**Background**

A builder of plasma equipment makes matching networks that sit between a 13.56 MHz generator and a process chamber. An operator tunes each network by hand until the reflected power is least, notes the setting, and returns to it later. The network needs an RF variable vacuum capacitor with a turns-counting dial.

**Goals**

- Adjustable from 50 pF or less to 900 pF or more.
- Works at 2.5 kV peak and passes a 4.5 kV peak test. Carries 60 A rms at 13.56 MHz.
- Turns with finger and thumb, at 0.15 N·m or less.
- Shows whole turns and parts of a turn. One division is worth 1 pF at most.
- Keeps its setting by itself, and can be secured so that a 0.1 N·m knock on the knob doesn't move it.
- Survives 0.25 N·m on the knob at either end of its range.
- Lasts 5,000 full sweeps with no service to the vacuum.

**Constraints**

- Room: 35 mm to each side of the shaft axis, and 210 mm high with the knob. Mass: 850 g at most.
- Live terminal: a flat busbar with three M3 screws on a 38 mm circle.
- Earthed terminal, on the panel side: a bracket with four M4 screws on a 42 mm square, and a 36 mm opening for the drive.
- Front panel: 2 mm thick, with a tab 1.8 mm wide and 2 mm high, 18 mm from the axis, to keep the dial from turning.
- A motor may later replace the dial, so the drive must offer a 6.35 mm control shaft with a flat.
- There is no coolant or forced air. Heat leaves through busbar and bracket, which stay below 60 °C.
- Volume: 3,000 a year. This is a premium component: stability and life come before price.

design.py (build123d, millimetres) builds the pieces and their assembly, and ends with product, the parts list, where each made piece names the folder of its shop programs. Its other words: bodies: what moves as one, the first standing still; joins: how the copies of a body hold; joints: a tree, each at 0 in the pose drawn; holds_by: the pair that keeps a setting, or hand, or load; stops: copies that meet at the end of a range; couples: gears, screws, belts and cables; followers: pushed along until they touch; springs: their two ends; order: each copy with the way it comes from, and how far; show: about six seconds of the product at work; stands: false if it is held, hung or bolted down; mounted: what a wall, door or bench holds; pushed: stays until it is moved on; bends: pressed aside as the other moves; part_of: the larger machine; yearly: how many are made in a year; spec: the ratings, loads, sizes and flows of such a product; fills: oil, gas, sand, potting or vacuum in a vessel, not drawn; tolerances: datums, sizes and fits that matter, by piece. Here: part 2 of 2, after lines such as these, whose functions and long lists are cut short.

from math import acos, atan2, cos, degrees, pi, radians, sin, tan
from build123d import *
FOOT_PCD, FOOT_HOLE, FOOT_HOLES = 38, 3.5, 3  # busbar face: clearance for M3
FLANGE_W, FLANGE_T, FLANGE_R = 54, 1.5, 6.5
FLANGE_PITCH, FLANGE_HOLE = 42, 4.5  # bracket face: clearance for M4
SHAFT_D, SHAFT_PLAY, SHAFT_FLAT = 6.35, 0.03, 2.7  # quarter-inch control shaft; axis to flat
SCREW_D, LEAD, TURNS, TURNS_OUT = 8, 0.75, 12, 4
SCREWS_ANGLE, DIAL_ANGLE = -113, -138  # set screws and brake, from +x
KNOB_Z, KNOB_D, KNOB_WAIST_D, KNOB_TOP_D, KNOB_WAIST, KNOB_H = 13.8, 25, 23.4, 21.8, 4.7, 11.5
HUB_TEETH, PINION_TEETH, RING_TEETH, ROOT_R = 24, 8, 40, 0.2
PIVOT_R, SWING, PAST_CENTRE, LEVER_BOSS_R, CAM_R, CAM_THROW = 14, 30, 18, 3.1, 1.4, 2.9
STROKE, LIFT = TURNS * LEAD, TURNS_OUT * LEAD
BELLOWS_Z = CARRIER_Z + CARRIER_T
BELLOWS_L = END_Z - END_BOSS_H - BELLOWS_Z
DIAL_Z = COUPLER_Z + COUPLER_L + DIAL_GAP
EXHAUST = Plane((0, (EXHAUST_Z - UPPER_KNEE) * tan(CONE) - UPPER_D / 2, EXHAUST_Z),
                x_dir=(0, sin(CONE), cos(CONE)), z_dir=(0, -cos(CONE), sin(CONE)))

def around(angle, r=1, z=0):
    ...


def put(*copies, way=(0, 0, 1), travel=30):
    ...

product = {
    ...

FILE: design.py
    "couples": [
        {"follows": "lift", "drive": "tune", "ratio": LEAD / 360, "between": ["Drive nut-1", "Lead screw-1"]},
        {"follows": "count", "drive": "carry", "ratio": PINION_TEETH / RING_TEETH, "between": ["Counting ring-1", "Pinion-1"]},
    ],
    "followers": [{"joint": "carry", "between": ["Pinion-1", "Dial hub-1"], "pushed": True}],
    "bends": [["Brake shoe-1", "Brake lever-1"]],  # the shoe slides between its ribs and is squeezed against the hub
    # the bellows' lower cuff is brazed over the carrier's spigot; it is the seal and the RF path as well as a spring
    "springs": [{"copy": "Bellows-1", "from": ["plunger", [0, 0, BELLOWS_Z]], "to": ["frame", [0, 0, BELLOWS_Z + BELLOWS_L]]}],
    "fills": [{"in": "Insulator-1", "of": "vacuum", "litres": 0.07}],  # in the whole envelope, sealed for life
    "order": [
        {"group": "fixed", "steps": [{"put": ["Fixed plate-1"]}, put("Electrode-1"), put("Centring pin-1")]},
        {"group": "moving", "steps": [{"put": ["Carrier-1"]}, put("Electrode-2", way=(0, 0, -1)), put("Sleeve-1"), put("Bellows-1", travel=90)]},
        {"group": "dome", "steps": [{"put": ["Upper collar-1"]}, put("Exhaust tube-1", way=EXHAUST.z_dir)]},
        # the spirals are meshed on the pin while they are in view; an oxidised stainless bush stands in for the guide in the furnace
        {"group": "body", "steps": [
            {"put": ["Lower collar-1"]}, put("@fixed"), put("@moving"), put("Insulator-1", travel=100), put("@dome", travel=50),
            put("End plate-1")]},
        {"put": ["@body"]},  # brazed, pumped, baked and pinched off with the sleeve held at mid-stroke; then it is let down onto the pin
        put("Lower flange-1", way=(0, 0, -1)), put("Upper flange-1"), put("Pinch cap-1", way=EXHAUST.z_dir),
        put("Guide-1", travel=80),  # pressed in by a cap on the spigot's thread, so that no load passes through the seals
        put("Drive nut-1"), put("Lock screw-1", "Lock screw-2"),
        {"group": "drive", "steps": [
            {"put": ["Housing-1"]}, put("Bearing lower race-1", "Bearing upper race-1"), put("Lead screw-1", travel=60),
            put("Drive circlip-1", way=(0, 0, -1), travel=50)]},
        put("@drive"),  # the screw is run into the nut, then the housing onto its spigot
        put("Stop screw-1", "Stop screw-2"),
        put("Coupler-1"), put("Extension shaft-1"), put("Coupler screw-1", "Coupler screw-2", way=around(SCREWS_ANGLE)),
        {"group": "dial", "steps": [
            {"put": ["Dial base-1"]}, put("Brake lever-1"), put("Brake shoe-1"), put("Counting ring-1"), put("Pinion-1"), put("Dial hub-1"),
            put("Dial circlip-1", way=(0, 0, -1)), put("Dial cover-1"), put("Knob-1")]},
        put("@dial"), put("Knob screw-1", way=around(DIAL_ANGLE + 180)),
    ],
    "show": [
        {"move": {"tune": 360 * (TURNS - TURNS_OUT)}, "seconds": 3.5, "steady": True},
        {"move": {"tune": 360 * TURNS_OUT}, "seconds": 2, "steady": True},
        {"move": {"brake": 2 * SWING}, "seconds": 0.8},
    ],
    "spec": {
        "size": [FLANGE_W, None, DIAL_Z + KNOB_Z + KNOB_H], "grams": 730,
        "picofarads": [50, 1000],  # rated; the stops lie at about 30 and 1020
        "kv_peak": {"test": 5, "working": 3}, "amps_rms": 70, "watts": 30,  # the loss at 70 A and 13.56 MHz
        "mbar": 1e-6, "bake_c": 450, "range_c": [10, 125],  # of the body, which is baked bare; the dial bears 70 C
        "vacuum": ["Insulator-1", "Lower collar-1", "Upper collar-1", "Fixed plate-1", "End plate-1", "Carrier-1", "Bellows-1",
                   "Electrode-1", "Electrode-2", "Centring pin-1", "Exhaust tube-1"],
        "mates": [["Lower flange-1", f"PCD {FOOT_PCD}"], ["Upper flange-1", f"holes {FLANGE_PITCH}"],
                  ["Lead screw-1", f"shaft {SHAFT_D}"], ["Dial base-1", "panel face"]],
        "work": [{"drive": "tune", "by": "finger", "out": "lift", "travel": STROKE, "newtons": 100}],
        "loads": [{"joint": "tune", "newton_metres": 0.3}],
    },
}
